We want a ready-to-fly quadcopter in the shape of a stealth bomber: a delta wing with the rotors inside it. It's for teenagers from 14 up and beginners who fly indoors or in the garden on calm days and crash a lot. Plan on 100,000 a year. Works cost, without handset, pack and carton, should stay under 9 dollars, so go easy on electronics and tooling.

The assembled craft has to fit a box tray 360 mm wide, 220 mm long and 75 mm high, and weigh no more than 80 g with its pack, so a hit on someone's arm is no drama. Five minutes of flight per charge. It should survive a 1.5 m drop onto a hard floor. It must stand and roll on a floor like a plane, hold its height when the stick is let go, and show which end is the tail at dusk. It flies on the packs we already sell: 3.7 V, 500 mAh, 25C, 25 mm wide, 7.5 mm thick and 37 mm long, leads out of one end, keyed two-pole 2.0 mm plug. It also has to talk to our existing 2.4 GHz handset. Owners change packs themselves, but the cover mustn't open without a tool. Propellers and landing gear will get broken, so those must be replaceable at home without soldering.

We have our own moulding hall and toolroom, and the usual toy-trade suppliers nearby: sheet metal and wire, die casting, foam, blow moulding, vacuum forming, board assembly, small motors, rubber, printing and packing. Use whatever suits.

# The design

**What a crashing toy has to carry**

I plan for 67 g, which leaves 13 g under the limit.
- Hover: 67 / 4 = 17 g of lift per rotor. Climbing and catching a fall need about twice that.
- Energy: 3.7 V × 0.5 Ah = 1.85 Wh. Five minutes allows at most 22 W.
- Drop: 0.067 × 9.81 × 1.5 = 1.0 J. For a knock on a single part I take 40 times the weight, 26 N.

**Fitting four rotors into a delta**

1. **Plus layout.** Rotors stand at (0, ±51) and (±44, 0) mm, 67 mm from neighbour to neighbour. A front duct on the centreline suits a pointed nose: about 8 mm of foam remains outside it. An X of the same pitch, moved 10 mm aft to share the room, leaves about 2 mm at the leading edge and 1 mm at the trailing edge. It fits if the whole wing grows by a tenth, to the tray's limits, but that takes a third more foam. The plus wins.

2. **53 mm propellers in 57 mm ducts.** The tips clear the foam by about 1.8 mm, and about 10 mm of foam stays between neighbouring ducts. Two propellers turn each way, so yaw needs no extra mechanism.

3. **Brushed coreless motors, direct drive.** The cost aim decides this. Four brushless motors need six switches each, 24 in all; brushed ones need four. The motor is 8 × 16 mm with a 1 mm shaft.
   - Hover needs 0.7 mN·m at 24,000 rpm against 1.0 rated.
   - Full throttle needs 1.4 to 1.5 mN·m at 34,000 rpm against a peak of 1.5, so there is no reserve at the top.
   - I estimate 36 g of thrust each: 4 × 36 / 67 = 2.1 times the weight. That is too close to the factor of two for an estimate to settle, so thrust must be measured before release.

**A soft wing with a hard core**

4. **Solid bead-foam wing.** About 225 cm³ of expanded polypropylene at 30 g/l weighs 7 g. A hollow PP wing with two 0.8 mm skins over 200 cm² weighs 200 × 2 × 0.08 × 0.9 = 29 g and takes the craft to 89 g. A single formed sheet halves that, but has no thickness to crush.

5. **Rotor and rear-gear loads go to an ABS frame, not to foam.** One moulding holds the tray, battery bay, four arms, motor pods and both rear gear sockets. Motors glued into foam would save the arms, but leave the rotor axes to the foam.
   - An arm is 3.8 mm wide and 6.5 mm deep, with a 1.3 mm lead channel below. Full thrust gives 0.35 N × 29 mm = 10 N·mm. The 2.5 mm roof over the channel would alone see under 3 MPa.
   - Each can is pushed up against a shoulder, so thrust seats it. Three ribs grip it at 7.9 mm and two barbs lie under it.

6. **Two PP guards clamp the wing from above.** They cover the nose, rim the front and rear ducts and form the spine. PP bends where a stiffer plastic would crack. The shells are 1.1 mm thick, sunk 0.6 mm into the foam. Over the rear duct a keel stiffens the spine, 6 mm deep from the crown. With 4.5 mm the section modulus would be about 7.5 mm³, and the spine would reach 0.6 of yield at 20 N. With 6 mm it is about 12.8 mm³, and 13 mm³ sideways: 20 × 12.8 / 7.5 = 34 N, against 31 N for 40 times the 80 g limit. That is the middle of the spine, with both ends taken as clamped. At the front end the keel stops 1.2 mm short of the rim, and the spine alone, about 7.5 × 2.2 mm, has only 6 mm³: 20 × 6 / 7.5 = 16 N. Two screws enter frame posts through the wing; two more tie the rear gear sockets to the tail guard.

**Pack, board and leads**

7. **Pack under the wing.** In the hump it would sit between the side ducts, which are 31 mm apart: 3 mm of foam each side of a 25 mm pack, and the guards would have to come off at each change. Below, a bay 27 mm wide and 9.5 mm deep takes it, with 38.4 mm between stops. The door hooks in behind and closes with a captive M2 screw.

8. **One flight board above the pack.** It is 25 × 42.3 × 0.8 mm and carries the controller, gyro, barometer for height hold, 2.4 GHz radio and motor switches. A shunt lets the controller stop jammed motors.

9. **Leads stay out of the rotors.** Motor leads run under the arms to keyed plugs. The tail light's pair runs on the left strut, then in a taped groove under the tail. The supply pigtail can be drawn out of the bay for plugging in.

10. **Seven LEDs along the tail's V.** They sit on a V-shaped board staked under the tail guard, with a bumper along its edge.

**Gear that comes off by hand**

11. **Three identical plug-in legs.** The wheelbase is 135.5 mm and the track 67 mm. The gear sockets clear the floor by 12.5 mm. One leg and one wheel serve all three places, which saves tools. Sloped catches let a leg be pulled out.

**Making 100,000 a year**

- Wing: steam-moulded bead foam, parted at the flat underside, with 2.5° of draft round the outline.
- Frame: injection-moulded ABS without slides. Windows open upward and shut off at 2.5°; general draft is 0.7°.
- Guards: injection-moulded PP, parted through the middle of the shell. The tail guard's studs are staked afterwards.
- Propellers: injection-moulded PP in two hands.
- Battery door: injection-moulded ABS; steel rising behind the heel forms the tongues.
- Nose gear mount: injection-moulded ABS with one slide for the dummy lens.
- Legs: moulded PA6, drawn fore and aft, with a side pin for the tine slots.
- Wheels: moulded acetal, parted at mid-width.
- Boards: etched FR4, placed and reflowed; switch, light socket and leads are soldered afterwards.
- Pads and lead tape: die cut.
- Bought: motors, pack, connectors, switch, LEDs, screws and brass insert.

**Assembly**

1. Melt the insert into the frame, push in the motors and press their leads into the arms.
2. Stick in the board pad, screw down the flight board, plug in the motors, lay the light's lead and press on the propellers.
3. Aside, lay the nose guard on the wing. Stake the light board to the tail guard, add that guard, and screw on the nose gear mount.
4. Lower this top over the posts. Drive two spine screws from above and two gear screws from below.
5. Plug in the light, lay its lead in the groove and tape it.
6. Snap in legs and wheels.
7. Insert and plug in the pack, hook in the door, swing it shut and screw it.

The side propellers, legs, wheels and pack come off from outside. The front and rear propellers sit under the guards. To reach them, or a motor's plug, pull out the rear legs, peel back the tape, unplug the tail light, undo four screws and lift the wing off.

**Check against the brief**

- Tray: met. The craft is 325 mm wide, 199 mm long and about 64 mm high, against 360, 220 and 75 mm.
- Mass, 80 g: estimated at 67 g; to be weighed.
- Five minutes: missed until the weight and lift that the changes named below cost are made up for, then to be tested. As drawn, 1.85 Wh / 17 W = 6.5 minutes for a full discharge; four fifths of it gives 5.2. Hover power grows with weight to the power of 1.5, so 2 g more leave 5.2 × (67 / 69)^1.5 = 5.0. The changes named below may add more than that, and the bars take lift: before release, lighter parts or a thriftier drive must make up for both, with thrust still about twice the weight.
- 1.5 m drop: missed, and to be tested. The middle of the rear spine bears my 26 N knock by estimate, but other parts don't: the arms reach 0.6 of yield at 10 to 15 N, the spine's front end at 16 N, and a rear gear socket yields at 20 to 25 N sideways. Thicker arms would cost weight and block more air. Even so, before release the arms, the rear spine's front end and the gear sockets must be made to bear 40 times the finished weight from any side, which is 0.080 × 9.81 × 40 = 31 N at the 80 g limit; of the 13 g to spare, the five minutes leave only about 2 g for this and the bars together. The sections and roots of arms, spine and sockets are still to be worked out.
- Existing pack: its size is met, 25 × 7.5 × 37 mm in a room of 27 × 9.5 × 38.4 mm, but its plug's rating is missed. The plug runs above its catalogue rating at 17 / 3.7 = 4.6 A, so I leave its room open to the rear rotor's wash; its temperature is to be tested. A heat sensor on the socket must make the controller land the craft before the contacts overheat; if that costs the five minutes, the buyer must decide on a stronger plug. Still to be worked out are the temperature at which to land and a way for the sensor's leads, which must flex with the pigtail whenever the socket is drawn out.
- Standing and rolling on a floor: met, on three free wheels with 1.9 mm bores on 1.6 mm stubs. The centre of mass lies 51 - 4 = 47 mm ahead of the rear axle, well inside the wheelbase.
- Height hold, handset link and tail light at dusk: to be tested.
- Cover needing a tool: met, as its M2 screw has a cross recess and takes a screwdriver.
- Home repair: no soldering is needed, but the front and rear propellers can only be changed with the wing off. The grip of hubs, snaps and screws after repeated changes is to be tested.
- Cost: not costed, so the 9 dollars aren't shown. Brushed motors, one frame without slides and shared gear serve it; parts, moulding, assembly and tooling share must be added up before release, with the open changes included.
- Balance: the centre of mass lies about 4 mm aft, so the rear rotor lifts 67 / 4 + 67 × 4 / (2 × 51) = 19 g in hover.
- Fingers: missed. The side ducts are open above, the front guard leaves gaps of up to about 15 mm, and all four ducts are open below. Even from 14 up I can't accept this: before release, bars must keep a test finger off the blades of all four rotors, from above and below; their spacing, their distance from the blades and their fixing are still to be worked out. The instructions warn of what remains: keep fingers and hair away from the rotors, and switch off before reaching in. The bars cost weight and lift, and those over the side ducts must come off for a new propeller.

**To do next**

The model that follows has none of the changes still open for the flight time, the arms, the rear spine's front end, the gear sockets, the plug and the fingers, and each holds up its release. The craft is to be weighed, timed and dropped with all of them made.

design.py (build123d, millimetres) builds the pieces and their assembly, and ends with product, the parts list, where each made piece names the folder of its shop programs. Its other words: bodies: what moves as one, the first standing still; joins: how the copies of a body hold; joints: a tree, each at 0 in the pose drawn; holds_by: the pair that keeps a setting, or hand, or load; stops: copies that meet at the end of a range; rolls: how it runs on the floor; cables: drawn only; order: each copy with the way it comes from, and how far; show: about six seconds of the product at work; set: formed after fitting; along: threaded on before the wire is fixed; yearly: how many are made in a year; spec: the ratings, loads, sizes and flows of such a product; turn: leaves its place by turning; drives: what moves each axis; balances: it walks, flies, swims or balances. Part 1 of 2:

FILE: design.py
"""Foam delta-wing toy quadcopter. x runs along the span, the nose points to -y.
The airframe's pieces are drawn about the middle of the four rotors, with z = 0 on the wing's flat underside."""
import functools
import math

from build123d import *


# Layout
GROUND = 35.5  # the wing's underside above the floor
ROTOR_X, ROTOR_Y = 44, 51
DUCT_D = 57
# name: x, y, top of the pod, way of the arm from the middle, hand, angle of the blades
ROTORS = {
    "front": (0, -ROTOR_Y, -3, 270, "CW", 157),
    "left": (ROTOR_X, 0, 0, 0, "CCW", 85),
    "rear": (0, ROTOR_Y, 3, 90, "CW", 107),
    "right": (-ROTOR_X, 0, 0, 180, "CCW", 147),
}
ROTOR_AT = [r[:2] for r in ROTORS.values()]
POST_Y = (-18, 17)  # the two spine screws
POST_TOP = 24.7
NOSE_GEAR_Y = -84.5
LUG_X = 33.5  # lugs of the rear cage, with the rear gear under them
NOSE_SCREWS = [(-10, -85), (10, -85)]

# Screws: thread-forming, 1.7 x 6
SCREW_D, SCREW_L, SCREW_HEAD_D, SCREW_HEAD_H = SCREW = (1.7, 6, 3.2, 1.4)
PILOT_D, PILOT_L, CLEAR_D, BOSS_D = 1.3, 4.6, 2.0, 3.6
# The board's screws end blind above the cell; its holes don't pass the longer kind
BOARD_SCREW_D, BOARD_SCREW_L, BOARD_HEAD_D, BOARD_HEAD_H = BOARD_SCREW = (1.4, 4, 2.7, 1.15)
BOARD_PILOT_D, BOARD_CLEAR_D, BOARD_BOSS_D = 1.1, 1.65, 3.1

# Wing
SPAN = 325
NOSE_Y, NOSE_R, TAIL_Y = -104, 4, 97
CRANK = (92, -7)
WING_PLAN = [(0, NOSE_Y), CRANK, (SPAN / 2, 56.5), (SPAN / 2, 81), (65, 57), (44, 78), (34, 76), (28, 73), (0, TAIL_Y - 0.6)]
FOAM_DRAFT = 2.5
CHORD_STATIONS = (0, 0.06, 0.15, 0.32, 0.6, 1)
# x, first and last y, height of the top at each station
WING_ROWS = [
    (0, -107, 101, (3.2, 4.6, 6.8, 11.4, 15.8, 14.0)),
    (44, -61, 91, (3.3, 6.8, 10.0, 13.2, 15.5, 12.8)),
    (92, -11, 78, (3.0, 5.8, 9.0, 12.1, 13.4, 11.8)),
    (128, 22, 78, (3.0, 5.1, 7.8, 10.6, 12.1, 11.4)),
    (164, 55, 85, (3.0, 4.5, 6.4, 8.9, 10.4, 10.4)),
]
# y, height of the crest, half width at z = 0
HUMP_ROWS = [(-78, 9, 11.4), (-69, 14.2, 15), (-59, 18.3, 18), (-49, 21.4, 20.5), (-38, 24.0, 23.5), (-28, 25.8, 25.5), (-18, 27.0, 26.5), (-6, 27.5, 26.5), (6, 27.2, 26.5), (17, 26.3, 26.5), (27, 24.4, 26.5), (35, 20.5, 26)]
SHOULDER_PLAN = [(24, 38), (42.5, 47), (43, 59), (33.5, 75.4), (24, 72)]
SHOULDER_FOOT, SHOULDER_SLOPE = 12, 20
# y, inner and outer x, top, bevel
STUB_ROWS = [(62, 34, 49, 13.4, 3), (75, 33.6, 47.6, 14.2, 3.6), (87.4, 36.6, 46, 11.6, 2.6)]
TAIL_RISE = ((62, 0), (100, 9))  # y, z: the underside sweeps up behind the rear gear
EDGE_RISE, EDGE_RAMPS = 5, (-12, -5, 78, 93)  # and under the trailing edge: measured along it from the kink
PANEL = [(49.5, 41), (84, 7.8), (155.7, 59.7), (155.7, 73)]
PANEL_RIBS = [((80.8, 50.3), (106.3, 24.3)), ((107.4, 58.2), (128.1, 40)), ((132.1, 65.7), (147.3, 53.9))]
EDGE_GROOVES = [((54.3, -23), (58.1, -43.5)), ((70.5, 0.4), (86, -14.5))]
GROOVE_W, GROOVE_DEPTH = 1.7, 0.7
HUMP_LINE_X, HUMP_LINE_L, HUMP_LINE_W = 8.6, 38, 0.8
POCKET, POCKET_ROOF, POCKET_KEEL = (27.4, 32), 5, (12, 7)  # room over the flight board; its roof is thicker under the spine
FOAM_WALL, POST_COLLAR_D = 5, 14  # foam that stays between the pocket and the ducts, and round the posts
LEAD_WAY_W, LEAD_WAY_X = 1.3, LUG_X + 2.6  # the light's two leads run on a strut of the frame, then under the wing's tail
LEAD_GROOVE_DEPTH, LEAD_GROOVE_INSET = 1.8, 3.6
LEAD_TAPE, LEAD_TAPE_AT = (38, 4.6, 0.2), 28  # shuts the groove; from the tail's tip
PLUG_WELL = (6.4, 4.6)  # through the tail, to the light's socket

# Guards
GUARD_T, GUARD_PROUD = 1.1, 0.5
GUARD_SUNK = GUARD_PROUD - GUARD_T
SKIRT_PROUD = 0.3
RIM_IN, RIM_OUT = 28.2, 30.9
BAR_W = 1.3
CAP_END = [(41, -63), (34, -58), (30.6, -50)]
RIB_Y = (-38, -49)
BROW = [(2, -65.5), (7.6, -58.6), (27.5, -62.9)]
BROW_W = 1.7
KNUCKLE_AT, KNUCKLE, KNUCKLE_Z = 42, (2.2, 3.4), (12.6, 16.4)  # step on the front rim: degrees from the spine, plan, foot and top
# y, height of the crown, how far it falls at the edge of the loft
SPINE_ROWS = [(-85, 4.2, 3), (-78, 10.4, 2.8), (-69, 15.5, 2.6), (-59, 19.6, 2.4), (-49, 22.7, 2.2), (-38, 25.3, 1.9), (-28, 27.1, 1.5), (-18, 28.3, 1.1), (-6, 28.8, 1), (6, 28.5, 1), (17, 27.7, 1), (29, 26.1, 1.1), (40, 24.6, 1.2), (51, 23, 1.2), (62, 21.4, 1.2), (73, 19.8, 1.2), (84, 17.2, 1.2)]
SPINE_LOFT_W = 6
SPINE_W = (7.4, 9.4, 6, 5.4)  # at the nose, over the hump, just inside the rear rim, at the tail
COLLAR_Y, COLLAR_L, COLLAR_RISE = -77.6, 1.4, 0.5
BEAD_INSET, BEAD_W, BEAD_DEPTH = 1.9, 0.7, 0.3  # the line along the cap's edge
CREASE_ROWS = [(-101, 4.5, 1.2, 3.8), (-74, 8.6, 20, 4.6)]  # the cap's ridge: y, crest, half width, foot
DIMPLE_D, DIMPLE_DEPTH = 1.3, 0.2
CAP_DIMPLE, NOSE_DIMPLES, TAIL_DIMPLES = (-85.5, 6.6), (-46,), (0, 45, 81)  # y and floor on the cap; y along the spine
KEEL_Y, KEEL_W, KEEL_DEPTH = (24, 79.5), 2, 6  # under the spine where it spans the rear duct
LAP_Z, LAP_GAP, EYE_D = 25.8, 0.15, 9.9  # where the tail guard lies on the nose guard
REAR_EYE_D = 5.4  # on the rear post
HEAD_SEAT = (26.8, 26.2)  # of the two spine screws
DECK_TOP, DECK_RAMP = 17.6, (39.5, 43.5)
DOME_TOP, DOME_SLOPE, DOME_FALL = 21.7, 0.14, 3.6  # the fall is 30 mm from the middle
RING_R = (10, 22.3)
LUG_D = 4.6
LATTICE_END = (28.8, 73)
LATTICE_WINDOWS = [[(3, 82.7), (6.6, 85.4), (7.2, 81.5)], [(8.5, 81.2), (9.8, 84.1), (15.8, 78.9), (15, 78)], [(16.9, 76.4), (17.9, 77.4), (23.3, 72.8), (22.3, 71.7)]]
LATTICE_RIB, LATTICE_RIB_W, LATTICE_RIB_H = [(26.4, 73), (24, 69.2)], 2, 1.3  # the raised rib at each end

# Tail light
LIGHT_SEAT, LIGHT_T, LIGHT_W, LIGHT_L, LIGHT_INSET = 13.6, 0.8, 4, 35, 1.1
TAIL_SWEEP = math.degrees(math.atan2(TAIL_Y - LATTICE_END[1], LATTICE_END[0]))
LED_FIRST, LED_PITCH, LED_COUNT, LED_INSET = 10, 8.5, 7, LIGHT_INSET + 1.3
LED_SIZE = (3, 2, 1)
STUD_AT, STUD_Y, STUD_D, STUD_HOLE, STUD_HEAD = 32.8, 84.5, 1.4, 1.6, (2.6, 0.6)  # three studs of the tail guard are staked under the board
LIGHT_SOCKET_Y = 88

# Motor: coreless 816
MOTOR_D, MOTOR_L, SHAFT_D, SHAFT_OUT, MOTOR_NOSE = 8, 16, 1, 5, 3

# Propeller
PROP_D, HUB_D, HUB_H = 53, 4, 6.2
HUB_BORE, HUB_GRIP = 0.99, 0.91  # the bore, and the circle inside its three flats
HUB_GAP = 0.7  # above the pod
BLADE_Z, BLADE_EDGE = 2.9, 0.2
BLADE_NOSE, BLADE_TAIL = 0.2, 0.35  # shares of the chord over which the back falls to the edges
# radius, chord, pitch angle, thickness
BLADE_ROWS = [(1, 2.7, 23, 1.1), (4.5, 3.8, 22, 0.95), (9, 5.7, 17.5, 0.85), (13.5, 6.4, 13.5, 0.8), (18, 6.1, 10.5, 0.8), (22.5, 5.1, 8.5, 0.75), (PROP_D / 2, 3.5, 7.5, 0.7)]
PIP_D, PIP_H, PIP_R = 1.3, 0.3, 7.5  # a pip marks the clockwise propellers and their arms

# Frame
DRAFT = 0.7
PARTING = -10
TRAY_W, TRAY_IN_W = 29.6, 27
TRAY_FRONT, TRAY_REAR, BAY_REAR = -22.4, 24.3, 32.5
END_WALL = 1.4
FLOOR_TOP, FLOOR_BOTTOM, BAY_BOTTOM = -7, -8, -17.5
RIM_BITE = 0.6  # into the foam, when the spine is down on its posts
ARM_W, ARM_TOP, CHANNEL_W, CHANNEL_ROOF = 3.8, -3.5, 1.3, -6  # the motor's two leads are pressed into the channel
ARM_RAMP = (7, 19)  # from the pod's axis: where the arm's lower edge rises
POD_D, POD_L, POD_SHOULDER, POD_BORE = 10.4, 19.5, 1, 7.9
STRAP_TOP, STRAP_BOTTOM, STRAP_W, STRAP_OUT = 8, 13.5, 6, 6.6  # down from the pod's top
SLOT_W, BARB_AT, BARB_DROP = 3.6, 3.68, POD_SHOULDER + MOTOR_L + 0.25  # at the barbs
POD_RIBS = (0, 140, 220)  # degrees
SHUT_OFF = 2.5  # degrees, where steel shuts on steel
POST_D, POST_RIB_W = (4.6, 3.8), 1.2
WINDOW_X, WINDOW_W = -5.3, 4.8  # ways for the leads and their plugs through the floor
BEAM_GAP, BEAM_W = 3.6, 2  # two ribs join the side arms across the floor
ROOT_PAD = (1.2, 9)  # and the wall is thicker at their roots: by how much, how far each way
STRUT = [(14.2, 18.1), (LEAD_WAY_X, 47.3)]  # from the tray to each rear gear socket
STRUT_W, STRUT_DEPTH, STRUT_PAD_Y, STRUT_CHANNEL = (3.8, 2.8), 6, (14.4, 23.5), 0.9
TOE_L, TOE_RIB_Y = 13.5, 3.3  # the socket's foot reaches outward under the wing
LIP_X, LIP_W, LIP_L, LIP_T = 10.6, 3.6, 1.2, 1  # ledges for the door's tongues
DOOR_T, DOOR_RIB, DOOR_SKID, DOOR_SCREW = 1, (1.1, 1.4), -20.3, (-11.4, -19)
DOOR_HEEL = BAY_REAR - END_WALL - LIP_L - 0.2  # the door swings about this edge
FINGER_Y, FINGER_W, FINGER_H = (-8.5, 10.5), 12, 5.5
INSERT_D, INSERT_L, INSERT_BOSS_D = 3, 4, 5.2
DOOR_SCREW_D, DOOR_SCREW_L, DOOR_NECK, DOOR_HOLE = 2, 5, (1.5, 2), 1.8  # the thread can't fall through the door
WELL_X, WELL_BOTTOM, WELL_WALL = 3.6, -16.5, 1  # the switch's lever passes the cell in a well and stands out of the belly

# Flight board
BOARD_W, BOARD_FRONT, BOARD_REAR, BOARD_T, BOARD_Z = 25, -20.3, 22, 0.8, -3.3
BOARD_SCREWS, BOARD_RESTS = [(6.2, -14.9), (-10.2, 19.8)], [(-10.2, -18.1), (10.2, 19.8)]
POST_SLOT_W = 5
SWITCH_AT = (7.6, -18.5)  # under the board
SWITCH_SIZE, SWITCH_TRAVEL, SWITCH_PINS = (8.5, 3.7, 3.5), 2, (-2.5, 0, 2.5)
LEVER = (2, 1.5, 12)
# Motor sockets, 1.2 mm: x, y, turn
SOCKETS = {"front": (-5.3, -14.6, 0), "left": (9.2, -5.4, 180), "rear": (6, 14.9, 180), "right": (-9.2, -5.4, 180)}
MOTOR_SOCKET, MOTOR_PLUG, MOTOR_PITCH = (4.2, 4.5, 1.4), (3.2, 3.6, 1.2), 1.2
SOCKET_SIZE, SOCKET_PITCH, SOCKET_PIN_Y = (4.25, 3.2, 4.2), 1.25, 0.45  # the light's socket
PLUG_NOSE, PLUG_GRIP = (3.1, 2.1, 3), 0.04  # plugs are this much wider than their sockets
SUPPLY_PADS = [(-4.2, 20.2), (-6.9, 20.2)]  # plus, minus
LIGHT_PADS = [(10.6, 14.5), (9.3, 15.5)]  # plus, minus
AERIAL_PAD = (-11.2, 13.6)
SOCKET_HOLE, SWITCH_PIN_HOLE, SUPPLY_HOLE, WIRE_HOLE = 0.5, 0.9, 1.1, 0.6
BOARD_PAD, BATTERY_PAD, PAD_CORNER = (8, 10, 5), (10, 16, 3), 2
BOARD_PAD_Y = -9

# Battery: a 752534 pouch and the protection board at its end, with a 2.0 mm plug
CELL_W, CELL_L, CELL_T, CELL_BOARD = 25, 34, 7.5, (24, 3, 6)
CELL_STOPS = (-16.3, 22.1)  # the bay takes packs to 38 long
CELL_FRONT = CELL_STOPS[0] + 0.5
CELL_REAR = CELL_FRONT + CELL_L + CELL_BOARD[1]
JACK_SIZE, JACK_NOSE, JACK_GRIP, JACK_PITCH = (8, 3.6, 6), (4, 2.2, 4.4), (3.5, 3, 5.4), 2
JACK_AT = (-2.4, 28)  # the mated pair lies flat on the door, behind the cell

WHEEL_D, WHEEL_W, WHEEL_RIM, WHEEL_BORE = 11.4, 2.6, 1.1, 1.9
WHEEL_HUB_D, WHEEL_HUB_W, WHEEL_RAMP = 5.8, 3.8, 18  # the hub's flanks are cones, which spread the fork
SPOKE = (1, 1.6)
AXLE_Z, AXLE_D, AXLE_L = WHEEL_D / 2 - GROUND, 1.6, 0.6
MOUNT_T = 1.2
GEAR_BORE, GEAR_WALL = (7, 6.4), 1  # at the socket's mouth
GEAR_MOUTH, GEAR_SILL, GEAR_STOP = -23, -17.5, -11
GEAR_WINDOW_W = 2.8  # at the sill
GEAR_LEDGE = (3.2, 1.3)  # on which the leg lands
LEG_W, LEG_DEPTH, FORK_GAP, FORK_H, TINE_W = 6.6, 6, 4, 7, 3.8
TINE_SLOT = (1.4, 1.6, 5.6)  # width, from, to
LEG_BARB, LEG_CATCH = 0.65, 35  # the catch slopes this much from the leg's axis, so that a hand pulls the leg out
GEAR_SEAT = -2.2  # under the heads of the gear's screws
NOSE_GUSSET = (5, 2.6)  # below the camera: width, depth
CAMERA_FRONT, CAMERA_W, CAMERA_H, LENS_Z, LENS_D = -97.3, 8.4, 13.6, -10, 2.6
GEAR_AT = {"nose": (0, NOSE_GEAR_Y), "left": (LUG_X, ROTOR_Y), "right": (-LUG_X, ROTOR_Y)}

STANDING = (Align.CENTER, Align.CENTER, Align.MIN)
HANGING = (Align.CENTER, Align.CENTER, Align.MAX)


def both_sides(half):
    """A closed outline from its +x half."""
    return [*half, *[(-x, y) for x, y in reversed(half) if x > 0]]


def mirrored(points):
    return [points, [(-x, y) for x, y in reversed(points)]]


def stroke(a, b, width):
    """A bar with round ends from a to b."""
    with BuildSketch() as bar:
        with Locations(((a[0] + b[0]) / 2, (a[1] + b[1]) / 2)):
            SlotCenterToCenter(math.dist(a, b), width, rotation=math.degrees(math.atan2(b[1] - a[1], b[0] - a[0])))
    return bar.sketch


def closed(curve, floor):
    """The curve, closed by lines down to a floor."""
    a, b = curve @ 0, curve @ 1
    corners = [b, Vector(b.X, b.Y, floor), Vector(a.X, a.Y, floor), a]
    return Wire([curve, *(Edge.make_line(p, q) for p, q in zip(corners, corners[1:]))])


def arch(y, crest, half, foot):
    """A parabola across the craft."""
    return Edge.make_bezier((-half, y, foot), (0, y, 2 * crest - foot), (half, y, foot))


def column(sketch, z0=-2, z1=34):
    with BuildPart() as part:
        with BuildSketch(Plane.XY.offset(z0)):
            add(sketch)
        extrude(amount=z1 - z0)
    return part.part


def lean(height, angle=DRAFT):
    return abs(height) * math.tan(math.radians(angle))


def pin(at, z0, d0, z1, d1):
    """A tapered round from z0 up to z1."""
    return Solid.make_cone(d0 / 2, d1 / 2, z1 - z0, Plane((*at, z0)))


def wedge(lower, upper):
    """A block between two rectangles, each (x0, x1, y0, y1, z)."""
    return Solid.make_loft([Wire.make_polygon([(x0, y0, z), (x1, y0, z), (x1, y1, z), (x0, y1, z)]) for x0, x1, y0, y1, z in (lower, upper)], ruled=True)


def tail_edge(side, along, inset):
    """A point by the tail's V, measured from its tip."""
    a = math.radians(TAIL_SWEEP)
    return (side * (along * math.cos(a) - inset * math.sin(a)), TAIL_Y - along * math.sin(a) - inset * math.cos(a))


LED_PLACES = [(0, TAIL_Y - 4.6, 0) if k == 0 else (*tail_edge(math.copysign(1, k), LED_FIRST + (abs(k) - 1) * LED_PITCH, LED_INSET), -math.copysign(TAIL_SWEEP, k)) for k in range(-(LED_COUNT // 2), LED_COUNT // 2 + 1)]
LIGHT_STUDS = [(0, STUD_Y), *[tail_edge(side, STUD_AT, LIGHT_INSET + LIGHT_W / 2) for side in (-1, 1)]]
LIGHT_PINS = [(side * SOCKET_PITCH / 2, LIGHT_SOCKET_Y + SOCKET_PIN_Y) for side in (1, -1)]  # plus, minus
LEAD_GROOVE = [(LEAD_WAY_X, ROTOR_Y + 2), tail_edge(1, 50, LEAD_GROOVE_INSET), tail_edge(1, 6, LEAD_GROOVE_INSET)]


@functools.cache
def aerofoil(rise):
    """The wing's top over a deep floor, larger than the plan."""
    sections = [closed(Edge.make_spline([Vector(x, y0 + f * (y1 - y0), z + rise) for f, z in zip(CHORD_STATIONS, heights)], parameters=list(CHORD_STATIONS)), -6) for x, y0, y1, heights in WING_ROWS]
    with BuildPart() as part:
        add(Solid.make_loft(sections))
        mirror(about=Plane.YZ)
    return part.part


@functools.cache
def planform():
    with BuildPart() as part:
        with BuildSketch() as plan:
            Polygon(*both_sides(WING_PLAN), align=None)
            fillet(plan.vertices().sort_by(Axis.Y)[0], NOSE_R)
            fillet([v for v in plan.vertices() if abs(v.X) > SPAN / 2 - 1], 2)
            fillet(plan.vertices().sort_by(Axis.Y)[-1], 3.2)
        extrude(amount=20, taper=FOAM_DRAFT)
    return part.part


@functools.cache
def hump(rise):
    return Solid.make_loft([closed(arch(y, crest + rise, half + 1.4 * rise, 0), -3) for y, crest, half in HUMP_ROWS])


@functools.cache
def spine(rise=0):
    return Solid.make_loft([closed(arch(y, crown + rise, SPINE_LOFT_W, crown + rise - fall), -6) for y, crown, fall in SPINE_ROWS])


@functools.cache
def nose_form(rise, inset):
    """Wing and hump, raised by rise and drawn in at the leading edge by inset."""
    with BuildPart() as part:
        add(aerofoil(rise))
        with Locations((0, inset * math.dist(CRANK, (0, NOSE_Y)) / CRANK[0])):
            add(planform(), mode=Mode.INTERSECT)
        add(hump(rise))
    return part.part


def deck(rise):
    """The level on which the lugs and the lattice lie."""
    top, (foot, edge) = DECK_TOP + rise - GUARD_PROUD, (y - (rise - GUARD_PROUD) / 2 for y in DECK_RAMP)
    with BuildPart() as part:
        with BuildSketch(Plane.YZ):
            Polygon((foot, -3), (TAIL_Y + 12, -3), (TAIL_Y + 12, top), (edge, top), (foot, top - 4), align=None)
        extrude(amount=55, both=True)
    return part.part


@functools.cache
def tail_form(rise):
    """Wing, hump, tail deck and the dome of the rear cage, raised by rise."""
    lift = rise - GUARD_PROUD
    with BuildPart() as dome:
        add(Solid.make_loft([closed(arch(ROTOR_Y + dy, z, 30, z - DOME_FALL), 4) for dy in (-32, 32) for z in [DOME_TOP + lift - DOME_SLOPE * dy]], ruled=True))
        with Locations((0, ROTOR_Y, 12)):
            Cone(29.6 + 1.1 * lift, 22.3 + 1.1 * lift, 16, align=STANDING, mode=Mode.INTERSECT, rotation=(0, 0, 20))
    with BuildPart() as part:
        add(deck(rise))
        add(aerofoil(rise))
        add(hump(rise))
        add(dome.part)
    return part.part


def nose_footprint(gap):
    """Cap and front rim, as they lie on the foam."""
    with BuildSketch() as plan:
        with BuildLine():
            ThreePointArc(*[(x + gap, y + gap) for x, y in CAP_END])
            Polyline((CAP_END[2][0] + gap, CAP_END[2][1] + gap), (0, CAP_END[2][1]), (0, NOSE_Y - 4), (CAP_END[0][0], NOSE_Y - 4), (CAP_END[0][0] + gap, CAP_END[0][1] + gap))
        make_face()
        mirror(about=Plane.YZ)
        with Locations((0, -ROTOR_Y)):
            Circle(RIM_OUT + gap)
    return plan.sketch


def tail_spine_plan(gap=0):
    front, wide, neck, narrow = (w / 2 + gap for w in SPINE_W)
    with BuildSketch() as plan:
        Polygon(*both_sides([(0, POST_Y[0]), (wide, POST_Y[0]), (wide, 19), (neck, 27), (narrow, 79), (narrow / 2, 83.5), (0, 83.5)]), align=None)
        with Locations((0, POST_Y[0])):
            Circle(wide)
    return plan.sketch


def tail_footprint(gap):
    """Rear rim and lugs, as they lie on the foam."""
    with BuildSketch() as plan:
        with Locations((0, ROTOR_Y)):
            Circle(RIM_OUT + gap)
            SlotCenterToCenter(2 * LUG_X, LUG_D + 2 * gap)
        fillet([v for v in plan.vertices() if abs(abs(v.Y - ROTOR_Y) - LUG_D / 2 - gap) < 0.01 and abs(v.X) < LUG_X - 1], 2 - gap)
    return plan.sketch


def lattice_plan(gap):
    x, y = LATTICE_END
    with BuildSketch() as plan:
        Polygon(*both_sides([(0, 66), (x - 4 + gap, 66), (x + gap, y + gap), (0, TAIL_Y + 2 * gap)]), align=None)
        fillet(plan.vertices().sort_by(Axis.Y)[-1], 3)
    return plan.sketch


def tail_sweep():
    """What lies under the raised underside of the tail and the trailing edges."""
    (y0, z0), (y1, z1) = TAIL_RISE
    tip, kink = WING_PLAN[3:5]
    a, b, c, d = EDGE_RAMPS
    edge = Location(kink, math.degrees(math.atan2(tip[1] - kink[1], tip[0] - kink[0]))) * wedge((a, d, -9, 22, 0), (b, c, -8, 21, EDGE_RISE))
    return wedge((-66, 66, y0, y1 + 12, z0), (-64, 64, y1, y1 + 12, z1)).fuse(edge, edge.mirror(Plane.YZ))


def panel_lines():
    with BuildSketch() as lines:
        with BuildSketch(mode=Mode.PRIVATE) as panel:
            Polygon(*PANEL, align=None)
            fillet(panel.vertices().sort_by(Axis.X)[:2], 2.6)
            fillet(panel.vertices().group_by(Axis.X)[-1], 1.3)
        offset(panel.sketch, amount=GROOVE_W / 2, mode=Mode.ADD)
        add(offset(panel.sketch, amount=-GROOVE_W / 2, mode=Mode.PRIVATE), mode=Mode.SUBTRACT)
        for a, b in PANEL_RIBS + EDGE_GROOVES:
            add(stroke(a, b, GROOVE_W * 0.9))
        mirror(about=Plane.YZ)
    return lines.sketch


def wing_pockets():
    """Pocket over the flight board, holes for the posts, groove and well for the light's lead and plug"""
    with BuildSketch() as groove:
        for a, b in zip(LEAD_GROOVE, LEAD_GROOVE[1:]):
            add(stroke(a, b, LEAD_WAY_W))
    (y0, z0), (y1, z1) = ((y, z + LEAD_GROOVE_DEPTH) for y, z in TAIL_RISE)
    with BuildPart() as under_roof:
        with BuildSketch(Plane.YZ):
            Polygon((ROTOR_Y, 0), (y1, 0), (y1, z1), (y0, z0), (ROTOR_Y, z0), align=None)
        extrude(amount=2 * LUG_X, both=True)
    with BuildPart() as pockets:
        with BuildSketch() as plan:
            RectangleRounded(*POCKET, 3)
            with Locations(*ROTOR_AT):
                Circle(DUCT_D / 2 + FOAM_WALL, mode=Mode.SUBTRACT)
            with Locations(*[(0, y) for y in POST_Y]):
                Circle(POST_COLLAR_D / 2, mode=Mode.SUBTRACT)
        extrude(amount=24, taper=1)
        add(hump(-POCKET_ROOF), mode=Mode.INTERSECT)
        half = POCKET_KEEL[0] / 2
        add(wedge((-half, half, -24, 24, 10), (-half - 0.6, half + 0.6, -24, 24, 30)).cut(hump(-POCKET_KEEL[1])), mode=Mode.SUBTRACT)
        for y in POST_Y:
            add(pin((0, y), 0, POST_D[0] + 0.1, POST_TOP + 0.5, POST_D[1] + 0.1))
        add(column(groove.sketch, 0).intersect(under_roof.part))
        with BuildSketch(Plane.XY.offset(LIGHT_SEAT)):
            with Locations((0, LIGHT_SOCKET_Y)):
                RectangleRounded(*PLUG_WELL, 1.2)
        extrude(amount=-LIGHT_SEAT, taper=-FOAM_DRAFT)
    return pockets.part


def wing_spine_seats():
    """Seats for the spine's bosses"""
    with BuildPart() as seats:
        add(pin((0, POST_Y[0]), POST_TOP, SPINE_W[1] + 0.8, 32, SPINE_W[1] + 1.2))
        add(pin((0, POST_Y[0] + EYE_D / 2), POST_TOP, 3, 32, 3.6))  # clears the nose guard's gate
        add(pin((0, POST_Y[1]), POST_TOP, REAR_EYE_D + 0.4, 32, REAR_EYE_D + 1))
    return seats.part


def make_wing():
    """Solid bead foam."""
    with BuildSketch() as lines:
        with GridLocations(2 * HUMP_LINE_X, 0, 2, 1):
            SlotOverall(HUMP_LINE_L, HUMP_LINE_W, rotation=90)
    with BuildSketch() as beds:
        add(nose_footprint(0.2))
        add(tail_spine_plan(0.2))
        add(tail_footprint(0.2))
    with BuildPart() as kept:  # the foam that stays under the guards
        add(nose_form(GUARD_SUNK, GUARD_T - SKIRT_PROUD))
        add(deck(GUARD_SUNK))

    with BuildPart() as wing:
        add(nose_form(0, 0))
        split(bisect_by=Plane.XY)
        for plan in mirrored(SHOULDER_PLAN):
            with BuildSketch(Plane.XY.offset(SHOULDER_FOOT)) as shoulder:
                Polygon(*plan, align=None)
                fillet(shoulder.vertices(), 2.6)
            extrude(amount=DECK_TOP - 0.2 - SHOULDER_FOOT, taper=SHOULDER_SLOPE)
        for side in (-1, 1):
            add(Solid.make_loft([Wire.make_polygon([(side * x, y + (top - z) / 30, z) for x, z in [(x0, 0), (x1, 0), (x1 - 0.3, top - bevel), (x1 - bevel, top), (x0 + bevel, top), (x0 + 0.3, top - bevel)]]) for y, x0, x1, top, bevel in STUB_ROWS], ruled=True))
        add(tail_sweep(), mode=Mode.SUBTRACT)
        # Panel lines
        add(column(panel_lines()).cut(aerofoil(-GROOVE_DEPTH)), mode=Mode.SUBTRACT)
        add(column(lines.sketch).cut(hump(-GROOVE_DEPTH / 2)), mode=Mode.SUBTRACT)
        # Ducts
        with Locations(*ROTOR_AT):
            Cone(DUCT_D / 2 - 0.2, DUCT_D / 2 + 0.35, 31, align=STANDING, mode=Mode.SUBTRACT, rotation=(0, 0, 33))
        # Beds for the guards and the light board, holes for the guards' bosses
        add(column(beds.sketch, -1).cut(kept.part), mode=Mode.SUBTRACT)
        add(column(lattice_plan(0.3), LIGHT_SEAT), mode=Mode.SUBTRACT)
        for at in [*NOSE_SCREWS, GEAR_AT["left"], GEAR_AT["right"]]:
            add(pin(at, 0, BOSS_D + 0.1, 18, BOSS_D + 0.7), mode=Mode.SUBTRACT)
        add(wing_spine_seats(), mode=Mode.SUBTRACT)
        add(wing_pockets(), mode=Mode.SUBTRACT)
        for at in LIGHT_STUDS:
            add(pin(at, LIGHT_SEAT - STUD_HEAD[1] - 0.3, STUD_HEAD[0] + 0.4, LIGHT_SEAT, STUD_HEAD[0] + 0.8), mode=Mode.SUBTRACT)
    return wing.part


def lap_recess(z0):
    """Room for the round end of the tail guard's spine."""
    return pin((0, POST_Y[0]), z0, SPINE_W[1] + 2 * LAP_GAP - 0.1 * (LAP_Z - z0), LAP_Z + 5, SPINE_W[1] + 2 * LAP_GAP + 0.5)


def dimples(places):
    return [pin((0, y), 8, DIMPLE_D - 0.6, 32, DIMPLE_D + 0.2).cut(spine(-DIMPLE_DEPTH)) for y in places]


def make_nose_guard():
    with BuildSketch() as plan:
        add(nose_footprint(0))
        with Locations((0, -ROTOR_Y)):
            Circle(RIM_IN, mode=Mode.SUBTRACT)
        for y in RIB_Y:
            with Locations((0, y)):
                Rectangle(2 * math.sqrt((RIM_IN + 1) ** 2 - (y + ROTOR_Y) ** 2), BAR_W)
        for brow in mirrored(BROW):
            for a, b in zip(brow, brow[1:]):
                add(stroke(a, b, BROW_W))
    with BuildSketch() as spine_plan:
        Polygon(*both_sides([(0, -84), (SPINE_W[0] / 2 + 1, -84), (SPINE_W[0] / 2, -79.5), (SPINE_W[1] / 2 - 0.1, -20), (0, -20)]), align=None)
    with BuildSketch() as collar:
        with Locations((0, COLLAR_Y)):
            Rectangle(SPINE_W[0] + 2 * COLLAR_RISE, COLLAR_L)
    with BuildSketch() as bead:
        slope = (CRANK[1] - NOSE_Y) / CRANK[0]
        tip = NOSE_Y + BEAD_INSET * math.hypot(1, slope)
        for side in (-1, 1):
            add(stroke((0, tip), (side * CAP_END[0][0], tip + slope * CAP_END[0][0]), BEAD_W))
    with BuildPart() as guard:
        add(nose_form(GUARD_PROUD, -SKIRT_PROUD))
        add(column(plan.sketch, 0), mode=Mode.INTERSECT)
        add(Solid.make_loft([Wire.make_polygon([(-half, y, foot), (half, y, foot), (0, y, crest)]) for y, crest, half, foot in CREASE_ROWS], ruled=True).cut(pin((0, -ROTOR_Y), 0, 2 * RIM_IN + 0.4, 12, 2 * RIM_IN + 0.8)))
        add(column(bead.sketch).cut(aerofoil(GUARD_PROUD - BEAD_DEPTH)), mode=Mode.SUBTRACT)
        add(column(spine_plan.sketch, 1).intersect(spine()))
        add(column(collar.sketch, 1).intersect(spine(COLLAR_RISE)))
        with Locations((0, -ROTOR_Y, KNUCKLE_Z[0])), PolarLocations((RIM_IN + RIM_OUT) / 2, 2, 90 - KNUCKLE_AT, 2 * KNUCKLE_AT, endpoint=True):
            add(wedge((-KNUCKLE[0] / 2, KNUCKLE[0] / 2, -KNUCKLE[1] / 2, KNUCKLE[1] / 2, 0), (0.1 - KNUCKLE[0] / 2, KNUCKLE[0] / 2 - 0.1, 0.5 - KNUCKLE[1] / 2, KNUCKLE[1] / 2 - 0.5, KNUCKLE_Z[1] - KNUCKLE_Z[0])))
        add(nose_form(GUARD_SUNK, GUARD_T - SKIRT_PROUD), mode=Mode.SUBTRACT)
        add([*dimples(NOSE_DIMPLES), pin((0, CAP_DIMPLE[0]), CAP_DIMPLE[1], DIMPLE_D, 9, DIMPLE_D + 0.2)], mode=Mode.SUBTRACT)
        # Eye under the front spine screw
        add(pin((0, POST_Y[0]), POST_TOP, EYE_D - 0.05, LAP_Z, EYE_D))
        with Locations((0, POST_Y[0] - 4.6, POST_TOP)):
            Box(6.4, 2.6, 2, align=STANDING)
        add(lap_recess(LAP_Z), mode=Mode.SUBTRACT)
        with Locations((0, POST_Y[0], LAP_Z)):
            Hole(CLEAR_D / 2, 2)
        # Bosses for the nose gear mount
        for at in NOSE_SCREWS:
            add(pin(at, 0, BOSS_D, 8, BOSS_D + 0.2).intersect(aerofoil(0)))
            add(pilot(at, 0, GEAR_SEAT + SCREW_L + 0.6), mode=Mode.SUBTRACT)
    return guard.part


def pilot(at, mouth, end, d=PILOT_D):
    """The hole of a thread-forming screw: a lead-in, a length with draft and a tapered tip."""
    way = math.copysign(1, end - mouth)
    with BuildPart() as hole:
        with BuildSketch(Plane.XZ):
            r, length = d / 2, min(PILOT_L, abs(end - mouth) - 0.5)
            Polygon((0, mouth), (r + 0.3, mouth), (r + lean(length), mouth + way * 0.3), (r, mouth + way * length), (r - 0.15, end), (0, end), align=None)
        revolve(axis=Axis.Z)
    return hole.part.translate((*at, 0))


def tail_lip(width):
    """A strip along the tail's V, open at each LED."""
    with BuildSketch() as lip:
        add(lattice_plan(-0.1))
        with Locations((0, -width / math.cos(math.radians(TAIL_SWEEP)))):
            add(lattice_plan(-0.1), mode=Mode.SUBTRACT)
        with Locations((0, LATTICE_END[1])):
            Rectangle(80, 40, align=(Align.CENTER, Align.MAX), mode=Mode.SUBTRACT)
        with Locations(*[Location((x, y), turn) for x, y, turn in LED_PLACES]):
            Rectangle(LED_SIZE[0] + 1, 10, mode=Mode.SUBTRACT)
    return lip.sketch


def make_tail_guard(staked=True):
    """As it is once the light board is staked to it; from the mould its studs are straight."""
    with BuildSketch() as plan:
        add(tail_footprint(0))
        add(lattice_plan(0))
        for window in LATTICE_WINDOWS:
            for points in mirrored(window):
                with BuildSketch(mode=Mode.SUBTRACT) as hole:
                    Polygon(*points, align=None)
                    fillet(hole.vertices(), 0.4)
        with Locations((0, ROTOR_Y)):
            Circle(RIM_IN, mode=Mode.SUBTRACT)
            for r in reversed(RING_R):
                Circle(r + BAR_W / 2)
                Circle(r - BAR_W / 2, mode=Mode.SUBTRACT)
            with PolarLocations((RING_R[0] + RIM_IN + 1) / 2, 2):
                Rectangle(RIM_IN + 1 - RING_R[0], BAR_W)
    with BuildPart() as cage:
        add(column(plan.sketch, 8))
        low, high = BAR_W / 2 + lean(10), BAR_W / 2 - lean(10)
        with Locations((0, ROTOR_Y, DECK_TOP)), PolarLocations(0, 4, 45):  # short spokes
            add(wedge((RING_R[1], RIM_IN + 1, -low, low, -9), (RING_R[1], RIM_IN + 1, -high, high, 11)))
    underside = DECK_TOP - GUARD_T
    with BuildPart() as guard:
        add(tail_form(GUARD_PROUD))
        add(cage.part, mode=Mode.INTERSECT)
        add(column(tail_spine_plan(), 8).intersect(spine()))
        add(tail_form(GUARD_SUNK), mode=Mode.SUBTRACT)
        add(wedge((-KEEL_W / 2 + 0.3, KEEL_W / 2 - 0.3, *KEEL_Y, 8), (-KEEL_W / 2, KEEL_W / 2, *KEEL_Y, 30)).intersect(spine(-0.5)).solid().cut(spine(-KEEL_DEPTH)))
        add(dimples(TAIL_DIMPLES), mode=Mode.SUBTRACT)
        with BuildSketch(Plane.XY.offset(DECK_TOP - 0.3)):
            for rib in mirrored(LATTICE_RIB):
                add(stroke(*rib, LATTICE_RIB_W))
        extrude(amount=LATTICE_RIB_H + 0.3, taper=8)
        # Sunk spine screws
        add(pin((0, POST_Y[0]), LAP_Z, SPINE_W[1] - 0.3, LAP_Z + 1.5, SPINE_W[1] - 0.2))
        add(pin((0, POST_Y[1]), POST_TOP, REAR_EYE_D, POST_TOP + 2, REAR_EYE_D + 0.2))
        for y, seat in zip(POST_Y, HEAD_SEAT):
            with Locations((0, y, seat + 3)):
                CounterBoreHole(CLEAR_D / 2, SCREW_HEAD_D / 2 + 0.2, 3, 6)
        # Bosses under the lugs, to which the rear gear sockets are screwed
        for name in ("left", "right"):
            add(pin(GEAR_AT[name], 0, BOSS_D, underside + 0.3, BOSS_D + 0.4))
            add(pilot(GEAR_AT[name], 0, GEAR_SEAT + SCREW_L + 2), mode=Mode.SUBTRACT)
        # The light board lies against a lip, behind a bumper, on three studs
        add(column(tail_lip(LIGHT_INSET + 0.5), LIGHT_SEAT + LIGHT_T, underside + 0.3))
        add(column(tail_lip(LIGHT_INSET - 0.25), LIGHT_SEAT, LIGHT_SEAT + LIGHT_T))
        head_d, head_h = STUD_HEAD
        for at in LIGHT_STUDS:
            add(pin(at, LIGHT_SEAT + LIGHT_T, STUD_D + 0.8, underside + 0.3, STUD_D + 0.9))
            with Locations((*at, LIGHT_SEAT + LIGHT_T)):
                Cylinder(STUD_D / 2, LIGHT_T + (0 if staked else head_h * (head_d / STUD_D) ** 2), align=HANGING)
            if staked:
                with Locations((*at, LIGHT_SEAT)):
                    Cylinder(head_d / 2, head_h, align=HANGING)
    return guard.part


def blade_slope(row, hand):
    return math.tan(math.radians(row[2])) * (1 if hand == "CCW" else -1)


def blade_section(row, hand):
    """A flat-bottomed aerofoil with a round nose and a fine tail; the higher edge leads."""
    r, chord, _, thickness = row
    slope = blade_slope(row, hand)

    def point(back, z):
        y = math.copysign(chord, slope) * (0.5 - back)
        return Vector(r, y, BLADE_Z + slope * y + z)

    corners = [point(0, BLADE_EDGE), point(0, 0), point(1, 0), point(1, BLADE_EDGE)]
    crown = [point(1 - BLADE_TAIL, thickness), point(BLADE_NOSE, thickness)]
    tail = Edge.make_bezier(corners[-1], point(1 - 0.4 * BLADE_TAIL, thickness), crown[0])
    nose = Edge.make_bezier(crown[1], point(0.01, thickness), corners[0])
    return Wire([*(Edge.make_line(p, q) for p, q in zip(corners, corners[1:])), tail, Edge.make_line(*crown), nose])


def make_propeller(hand):
    """The hand is the way it turns, seen from above."""
    with BuildPart() as propeller:
        Cylinder(HUB_D / 2, HUB_H, align=STANDING, rotation=(0, 0, 90))
        fillet(propeller.edges().group_by(Axis.Z)[-1], 1.1)
        with PolarLocations(0, 2):
            add(Solid.make_loft([blade_section(row, hand) for row in BLADE_ROWS]))
        if hand == "CW":
            with Locations((0, 0, BLADE_Z + 0.4)), PolarLocations(PIP_R, 2):
                Cylinder(PIP_D / 2, BLADE_ROWS[2][3] + PIP_H - 0.4, align=STANDING)
        # The 1 mm shaft crushes three flats and bottoms in the bore
        with BuildSketch():
            Circle(HUB_BORE / 2)
            RegularPolygon(HUB_GRIP / 2, 3, major_radius=False, mode=Mode.INTERSECT)
        extrude(amount=SHAFT_OUT - POD_SHOULDER - HUB_GAP, mode=Mode.SUBTRACT)
        Cone(HUB_BORE / 2 + 0.3, HUB_GRIP / 2 - 0.05, 0.4, align=STANDING, mode=Mode.SUBTRACT)
    return propeller.part


# The pods are drawn about their own axis, with the arm toward -x.
def pod_place(name):
    x, y, _, way, *_ = ROTORS[name]
    return Location((x, y, 0), way)


def arm_reach(name):
    """From the pod's axis to the tray's wall."""
    return {"front": ROTOR_Y + TRAY_FRONT, "rear": ROTOR_Y - TRAY_REAR}.get(name, ROTOR_X - TRAY_W / 2)


def pod_slots(top):
    """The two windows, which run down behind the straps to the barbs."""
    z0, z1 = top - BARB_DROP, top + 1
    grow = lean(z1 - z0, SHUT_OFF)
    half = SLOT_W / 2
    slot = wedge((-half, half, BARB_AT - 0.05, POD_D / 2 + 0.05, z0), (-half - grow, half + grow, BARB_AT - 0.05 - grow, POD_D / 2 + 0.05 + grow, z1))
    return [slot, slot.rotate(Axis.Z, 180)]


def pod_bore(top):
    """Seat for the 8 mm can: three ribs grip it from the shoulder down, and two barbs on the slit foot ring lie under it."""
    bottom, barb, seat = top - POD_L, top - BARB_DROP, top - POD_SHOULDER
    r = POD_BORE / 2
    mouth = r + lean(seat - bottom)
    with BuildPart() as bore:
        with BuildSketch(Plane.XZ):
            Polygon((0, bottom), (mouth + 0.15, bottom), (mouth, bottom + 0.3), (r, seat), (MOTOR_NOSE / 2 + 0.2, seat), (MOTOR_NOSE / 2 + 0.15, top), (0, top), align=None)
        revolve(axis=Axis.Z)
        with BuildSketch(Plane.YZ):
            Polygon((BARB_AT, barb), (BARB_AT, barb - 0.5), (mouth + 0.1, bottom + 0.4), (mouth + 0.1, barb), align=None)
            mirror(about=Plane.YZ)
        extrude(amount=SLOT_W / 2 - 0.1, both=True, mode=Mode.SUBTRACT)
        rib = Solid.make_loft([Wire.make_polygon([(x, -w, z), (x + 0.6, -w - 0.4, z), (x + 0.6, w + 0.4, z), (x, w, z)]) for x, w, z in ((mouth + 0.05, 0.04, barb - 1), (r + 0.02, 0.04, barb + 0.5), (r - 0.005, 0.24, seat + 0.1))], ruled=True)
        add([rib.rotate(Axis.Z, turn) for turn in POD_RIBS], mode=Mode.SUBTRACT)
    return bore.part


def arm_channel(name):
    """The wire channel under an arm. It slits the pod, which so springs over the can, and the tray's wall."""
    reach, z0 = arm_reach(name), -POD_L - 5

    def channel(x0, x1, roof, width, angle):
        low, high, back = width / 2 + lean(z0 - roof, angle), width / 2, lean(z0 - roof, angle)
        return wedge((x0, x1, -low, low, z0), (x0 + back, x1, -high, high, roof))

    under_arm = channel(-reach - 0.1, -MOTOR_D / 4, CHANNEL_ROOF, CHANNEL_W, 0.6)
    return [under_arm, channel(-reach - 2.6, -reach + 0.2, FLOOR_BOTTOM if name == "front" else CHANNEL_ROOF - 0.2, CHANNEL_W + 0.1, 1 if name == "front" else SHUT_OFF)]


def arm_and_pod(name):
    top, reach = ROTORS[name][2], arm_reach(name)
    widest = top - STRAP_BOTTOM
    with BuildPart() as arm:
        with BuildSketch(Plane.XZ):
            Polygon((-reach - 0.8, ARM_TOP), (-reach - 0.8, PARTING), (-ARM_RAMP[1], PARTING), (-ARM_RAMP[0], widest), (0, widest), (0, ARM_TOP), align=None)
        extrude(amount=ARM_W, both=True)
        low, high = ARM_W / 2 + lean(10), ARM_W / 2 - lean(10)
        add(wedge((-40, 1, -low, low, PARTING - 10), (-40, 1, -high, high, PARTING + 10)), mode=Mode.INTERSECT)
        with BuildSketch(Plane.XZ):
            r = POD_D / 2
            Polygon((0, top), (r - 0.7, top), (r - lean(STRAP_BOTTOM), top - 0.5), (r, widest), (r - lean(POD_L - STRAP_BOTTOM), top - POD_L), (0, top - POD_L), align=None)
        revolve(axis=Axis.Z)
        with BuildSketch(Plane.XY.offset(widest)):
            RectangleRounded(STRAP_W, 2 * STRAP_OUT, 0.8)
        extrude(amount=STRAP_BOTTOM - STRAP_TOP, taper=DRAFT)
        add(pod_bore(top), mode=Mode.SUBTRACT)
        add(pod_slots(top), mode=Mode.SUBTRACT)
        if ROTORS[name][4] == "CW":
            with Locations((-2 * PIP_R, 0, ARM_TOP)):
                Cylinder(PIP_D / 2, PIP_H, align=STANDING)
    return arm.part


def tray_plan(width, front, rear, radius):
    with BuildSketch() as plan:
        with Locations((0, (front + rear) / 2)):
            RectangleRounded(width, rear - front, radius)
    return plan.sketch


def battery_bay():
    with BuildPart() as bay:
        with BuildSketch(Plane.XY.offset(FLOOR_BOTTOM)):
            add(tray_plan(TRAY_IN_W, TRAY_FRONT + END_WALL, BAY_REAR - END_WALL, 1.2))
        extrude(amount=BAY_BOTTOM - FLOOR_BOTTOM, taper=-DRAFT)
    return bay.part


def lip_windows():
    """Over the door's two ledges; the rear rotor's wash passes through them and cools the cell's plug."""
    wall, z0 = BAY_REAR - END_WALL, BAY_BOTTOM + LIP_T
    half, grow = LIP_W / 2 + 0.1, lean(FLOOR_TOP - z0, SHUT_OFF)
    return [wedge((x - half, x + half, wall - 3.6, wall + 0.15, z0), (x - half - grow, x + half + grow, wall - 3.6 - grow, wall + 0.25, FLOOR_TOP)) for x in (-LIP_X, LIP_X)]


def switch_well():
    """The room in which the lever slides, and its slot in the belly."""
    x0, x1, y0, y1 = WELL_X + WELL_WALL, TRAY_IN_W / 2 - 0.05, TRAY_FRONT + END_WALL + 0.05, CELL_STOPS[0] - WELL_WALL
    (x, y), dx, dy, floor = SWITCH_AT, (LEVER[0] + SWITCH_TRAVEL) / 2 + 0.3, LEVER[1] / 2 + 0.25, WELL_BOTTOM + WELL_WALL
    with BuildPart() as well:
        with BuildSketch(Plane.XY.offset(FLOOR_TOP)):
            with Locations(((x0 + x1) / 2, (y0 + y1) / 2)):
                RectangleRounded(x1 - x0, y1 - y0, 1.2)
        extrude(amount=floor - FLOOR_TOP, taper=0.5)
        add(wedge((x - dx, x + dx, y - dy, y + dy, WELL_BOTTOM), (x - dx - 0.3, x + dx + 0.3, y - dy - 0.3, y + dy + 0.05, floor)))
    return well.part


def lead_channel():
    """On top of a strut and across its socket; the wing shuts it."""
    (x, y), end = STRUT
    with BuildSketch() as plan:
        add(stroke((x - 1.5, y - 2), end, LEAD_WAY_W))
        add(stroke(end, (LEAD_WAY_X, ROTOR_Y + 6), LEAD_WAY_W))
    return column(plan.sketch, -STRUT_CHANNEL, RIM_BITE)

def outrigger():
    """The left rear gear's socket, with its foot and its strut to the tray."""
    (y0, y1), wall, (wide, narrow) = STRUT_PAD_Y, TRAY_W / 2, STRUT_W
    half = GEAR_BORE[1] / 2 + GEAR_WALL + 0.4
    with BuildPart() as part:
        add(wedge((wall - 0.8, wall + 0.05, y0 - 0.5, y1 + 0.5, PARTING), (wall - 0.8, wall + 0.5, y0, y1, 0)))
        with BuildSketch():
            add(stroke(*STRUT, wide))
            with Locations((LUG_X - GEAR_BORE[0] / 2 - GEAR_WALL - 0.4, ROTOR_Y)):
                RectangleRounded(GEAR_BORE[0] / 2 + GEAR_WALL + 0.4 + TOE_L, 2 * half, 1.6, align=(Align.MIN, Align.CENTER))
        extrude(amount=-MOUNT_T)
        with BuildSketch(Plane.XY.offset(-MOUNT_T)):
            add(stroke(*STRUT, wide))
        extrude(amount=MOUNT_T - STRUT_DEPTH, taper=math.degrees(math.atan2((wide - narrow) / 2, STRUT_DEPTH - MOUNT_T)))
        with Locations(GEAR_AT["left"]):
            add(gear_socket())
            for y in (-TOE_RIB_Y, TOE_RIB_Y):
                add(wedge((4, 4.4, y - 0.45, y + 0.45, -STRUT_DEPTH), (4, TOE_L - 1, y - 0.55, y + 0.55, -MOUNT_T)))
            add([gear_bore(GEAR_SEAT), *gear_windows()], mode=Mode.SUBTRACT)
            Hole(CLEAR_D / 2, 3)
        with Locations((TRAY_IN_W / 2 + 0.4, STRUT[0][1])):
            Box(6, 12, 30, align=(Align.MAX, Align.CENTER, Align.CENTER), mode=Mode.SUBTRACT)
    return part.part


def post_cores():
    return [pin((0, y), FLOOR_BOTTOM, 2.7, POST_TOP - SCREW_L - 0.8, 2) for y in POST_Y]


def insert_hole():
    r = INSERT_D / 2
    with BuildPart() as hole:
        with BuildSketch(Plane.XZ):
            Polygon((0, BAY_BOTTOM), (r + 0.2, BAY_BOTTOM), (r, BAY_BOTTOM + 0.3), (r - lean(INSERT_L, 0.6), BAY_BOTTOM + INSERT_L), (r - 0.3, BAY_BOTTOM + INSERT_L), (r - 0.4, FLOOR_BOTTOM), (0, FLOOR_BOTTOM), align=None)
        revolve(axis=Axis.Z)
    return hole.part.translate((*DOOR_SCREW, 0))


def make_frame():
    wall = TRAY_IN_W / 2
    with BuildPart() as frame:
        # Tray above the floor, battery bay below it
        for z in (RIM_BITE, BAY_BOTTOM):
            with BuildSketch(Plane.XY.offset(PARTING)):
                add(tray_plan(TRAY_W, TRAY_FRONT, BAY_REAR, 2.5))
            extrude(amount=z - PARTING, taper=DRAFT)
        add(wedge((-20, 20, TRAY_REAR, 40, FLOOR_TOP), (-20, 20, TRAY_REAR - 0.1, 40, 1)), mode=Mode.SUBTRACT)
        for name in ROTORS:
            add(pod_place(name) * arm_and_pod(name))
        with BuildSketch(Plane.XY.offset(PARTING)):
            (thick, far), x = ROOT_PAD, TRAY_W / 2
            Polygon(*both_sides([(0, -far), (x - 0.3, -far), (x + thick, -far / 2), (x + thick, far / 2), (x - 0.3, far), (0, far)]), align=None)
        extrude(amount=-PARTING - 0.5, taper=DRAFT)
        with BuildSketch(Plane.XY.offset(FLOOR_TOP)):
            add(tray_plan(TRAY_IN_W, TRAY_FRONT + END_WALL, TRAY_REAR - END_WALL + 0.1, 1.2))
        extrude(amount=RIM_BITE - FLOOR_TOP, taper=-DRAFT, mode=Mode.SUBTRACT)
        add(battery_bay(), mode=Mode.SUBTRACT)
        # The rear gear stands on the frame, and its screws tie the frame to the tail guard
        gear, channel = outrigger(), lead_channel()
        add([gear, gear.mirror(Plane.YZ)])
        add([channel, channel.mirror(Plane.YZ)], mode=Mode.SUBTRACT)
        # Posts for the spine screws, ribbed to the walls and the floor
        rib, rib_top = POST_RIB_W / 2, BOARD_Z - 0.3
        for y in POST_Y:
            add(pin((0, y), FLOOR_TOP, POST_D[0], POST_TOP, POST_D[1]))
            add(pilot((0, y), POST_TOP, POST_TOP - SCREW_L + 0.6), mode=Mode.SUBTRACT)
        add(wedge((-1.4, 1.4, TRAY_FRONT + 0.6, POST_Y[0], FLOOR_TOP), (-1.3, 1.3, TRAY_FRONT + 0.6, POST_Y[0], 0)))
        add(wedge((-wall - 0.5, wall + 0.5, POST_Y[1] - rib, POST_Y[1] + rib, FLOOR_TOP), (-wall - 0.5, wall + 0.5, POST_Y[1] - rib + 0.05, POST_Y[1] + rib - 0.05, rib_top)))
        add(wedge((-rib, rib, BEAM_GAP / 2 + 1, POST_Y[1], FLOOR_TOP), (0.05 - rib, rib - 0.05, BEAM_GAP / 2 + 1, POST_Y[1], rib_top)))
        add(post_cores(), mode=Mode.SUBTRACT)
        for side in (-1, 1):
            y0, y1 = sorted((side * BEAM_GAP / 2, side * (BEAM_GAP / 2 + BEAM_W)))
            add(wedge((-wall - 0.5, wall + 0.5, y0, y1, FLOOR_TOP), (-wall - 0.5, wall + 0.5, y0 + 0.05, y1 - 0.05, rib_top)))
        # The board's two bosses, of which the front one backs the switch, and two rests
        for at in BOARD_SCREWS:
            add(pin(at, FLOOR_TOP, BOARD_BOSS_D + 0.1, BOARD_Z, BOARD_BOSS_D))
            add(pilot(at, BOARD_Z, BOARD_Z + BOARD_T - BOARD_SCREW_L - 0.6, BOARD_PILOT_D), mode=Mode.SUBTRACT)
        for at in BOARD_RESTS:
            add(pin(at, FLOOR_TOP, 2, BOARD_Z, 1.8))
        # The switch's well and the door's boss stop the cell in front, two ribs behind; well and ribs have a lead-in
        front, rear = CELL_STOPS
        with BuildSketch(Plane.YZ.offset(WELL_X)):
            Polygon((TRAY_FRONT + 0.6, FLOOR_BOTTOM), (front, FLOOR_BOTTOM), (front - 0.07, WELL_BOTTOM + 1.2), (front - 0.6, WELL_BOTTOM), (TRAY_FRONT + 0.6, WELL_BOTTOM), align=None)
        extrude(amount=wall + 0.5 - WELL_X)
        add(wedge((WELL_X - 0.5, 20, -30, front + 0.2, BAY_BOTTOM), (WELL_X, 20, -30, front - 0.6, WELL_BOTTOM)), mode=Mode.SUBTRACT)
        add(wedge((WELL_X - 1, WELL_X + 0.15, TRAY_FRONT + END_WALL + 0.15, front + 1, WELL_BOTTOM), (WELL_X - 1, WELL_X, TRAY_FRONT + END_WALL, front + 1, FLOOR_BOTTOM)), mode=Mode.SUBTRACT)
        add(switch_well(), mode=Mode.SUBTRACT)
        for x in (-wall - 0.5, wall - 3):
            with BuildSketch(Plane.YZ.offset(x)):
                Polygon((rear, FLOOR_BOTTOM), (rear + 1.3, FLOOR_BOTTOM), (rear + 1.23, BAY_BOTTOM + 3), (rear + 0.7, BAY_BOTTOM + 3), (rear + 0.06, BAY_BOTTOM + 4.6), align=None)
            extrude(amount=3.5)
        # The door's boss, for an M2 heat-set insert, and its ledges
        add(pin(DOOR_SCREW, BAY_BOTTOM, INSERT_BOSS_D, FLOOR_BOTTOM, INSERT_BOSS_D + 0.2))
        add(insert_hole(), mode=Mode.SUBTRACT)
        with Locations(*[(x, BAY_REAR - END_WALL - LIP_L / 2 + 0.25, BAY_BOTTOM) for x in (-LIP_X, LIP_X)]):
            Box(LIP_W, LIP_L + 0.5, LIP_T, align=STANDING)
        add(lip_windows(), mode=Mode.SUBTRACT)
        # Finger notches, by which the cell is taken out
        with Locations(*[(0, y, BAY_BOTTOM) for y in FINGER_Y]):
            add(wedge((-20, 20, -FINGER_W / 2, FINGER_W / 2, 0), (-20, 20, 1 - FINGER_W / 2, FINGER_W / 2 - 1, FINGER_H)), mode=Mode.SUBTRACT)
        # Ways for the leads and their plugs
        for name in ROTORS:
            add([pod_place(name) * c for c in arm_channel(name)], mode=Mode.SUBTRACT)
        with BuildSketch(Plane.XY.offset(FLOOR_TOP)):
            with GridLocations(2 * wall - WINDOW_W - 0.2, 0, 2, 1):
                Rectangle(WINDOW_W, BEAM_GAP)
            with Locations((WINDOW_X, TRAY_FRONT + END_WALL + 0.1)):
                Rectangle(WINDOW_W, BEAM_GAP, align=(Align.CENTER, Align.MIN))
            with Locations((0, TRAY_REAR - END_WALL)):
                Rectangle(WINDOW_W, 2.4, align=(Align.CENTER, Align.MAX))
            with Locations((WINDOW_X, TRAY_REAR - END_WALL)):
                Rectangle(JACK_SIZE[2] + 0.3, JACK_SIZE[1] + 0.3, align=(Align.CENTER, Align.MAX))
        extrude(amount=FLOOR_BOTTOM - FLOOR_TOP, mode=Mode.SUBTRACT)
    return frame.part


def make_battery_door():
    """It hooks over two ledges behind and swings shut; nothing of it lies behind its heel but the tongues"""
    half, front, corner = TRAY_W / 2 - 0.1, TRAY_FRONT + 0.1, (WELL_X - 0.6, CELL_STOPS[0] + 0.3)
    tongue_z, beams = BAY_BOTTOM + LIP_T + 0.1, (corner[1] + 1.2, DOOR_HEEL - 2.2)
    with BuildPart() as door:
        with BuildSketch(Plane.XY.offset(BAY_BOTTOM)) as plan:
            Polygon((-half, front), (corner[0], front), corner, (half, corner[1]), (half, DOOR_HEEL), (-half, DOOR_HEEL), align=None)
            fillet([v for v in plan.vertices() if v.X < 0 and v.Y < 0], 2.4)
            fillet([v for v in plan.vertices() if v.X > 0 and v.Y < 0], 1)
        extrude(amount=-DOOR_T, taper=10)
        for x in (-LIP_X, LIP_X):
            with BuildSketch(Plane.YZ.offset(x)):
                Polygon(*[(DOOR_HEEL + dy, z) for dy, z in [(0, BAY_BOTTOM), (0, tongue_z), (0.6, tongue_z), (1.2, tongue_z + 0.35), (1.2, tongue_z + 1.2), (-1.2, tongue_z + 1.2), (-1.3, BAY_BOTTOM)]], align=None)
            extrude(amount=LIP_W / 2 - 0.2, both=True)
        # Guides inside the bay's walls; two ribs with skids under them bear the cell in a hard landing
        width, height = DOOR_RIB
        guide, rib = (TRAY_IN_W - width) / 2 - 0.15, BATTERY_PAD[0] / 2 + 0.8
        with Locations(*[(x, y, BAY_BOTTOM) for x in (-guide, guide) for y in (-13.6, 18.5)]):
            Box(width, 4, height, align=STANDING)
        for x in (-rib, rib):
            with BuildSketch(Plane.YZ.offset(x)):
                Polygon((beams[0], DOOR_SKID), (beams[1], DOOR_SKID), (beams[1], BAY_BOTTOM), (CELL_STOPS[1] + 2, BAY_BOTTOM), (CELL_STOPS[1], BAY_BOTTOM + height), (beams[0], BAY_BOTTOM + height), align=None)
            extrude(amount=width / 2, both=True)
        for y, right in zip(beams, (rib + 0.7, guide - 1)):  # take their load to the screw and the tongues
            with BuildSketch(Plane.XZ.offset(-y)):
                Polygon((1 - guide, DOOR_SKID), (right, DOOR_SKID), (right + 2, BAY_BOTTOM - DOOR_T), (-guide - 1, BAY_BOTTOM - DOOR_T), align=None)
            extrude(amount=0.7, both=True)
        # Vents, and the hole of the captive screw
        with BuildSketch(Plane.XY.offset(BAY_BOTTOM)):
            with Locations((0, 6)), GridLocations(18.8, 10, 2, 4):
                SlotOverall(8, 3, rotation=90)
            with Locations((0, -10), (0, 16)), GridLocations(5, 0, 2, 1):
                SlotOverall(6, 3, rotation=90)
            with Locations(DOOR_SCREW):
                Circle(DOOR_HOLE / 2)
        extrude(amount=-DOOR_T, mode=Mode.SUBTRACT)
    return door.part
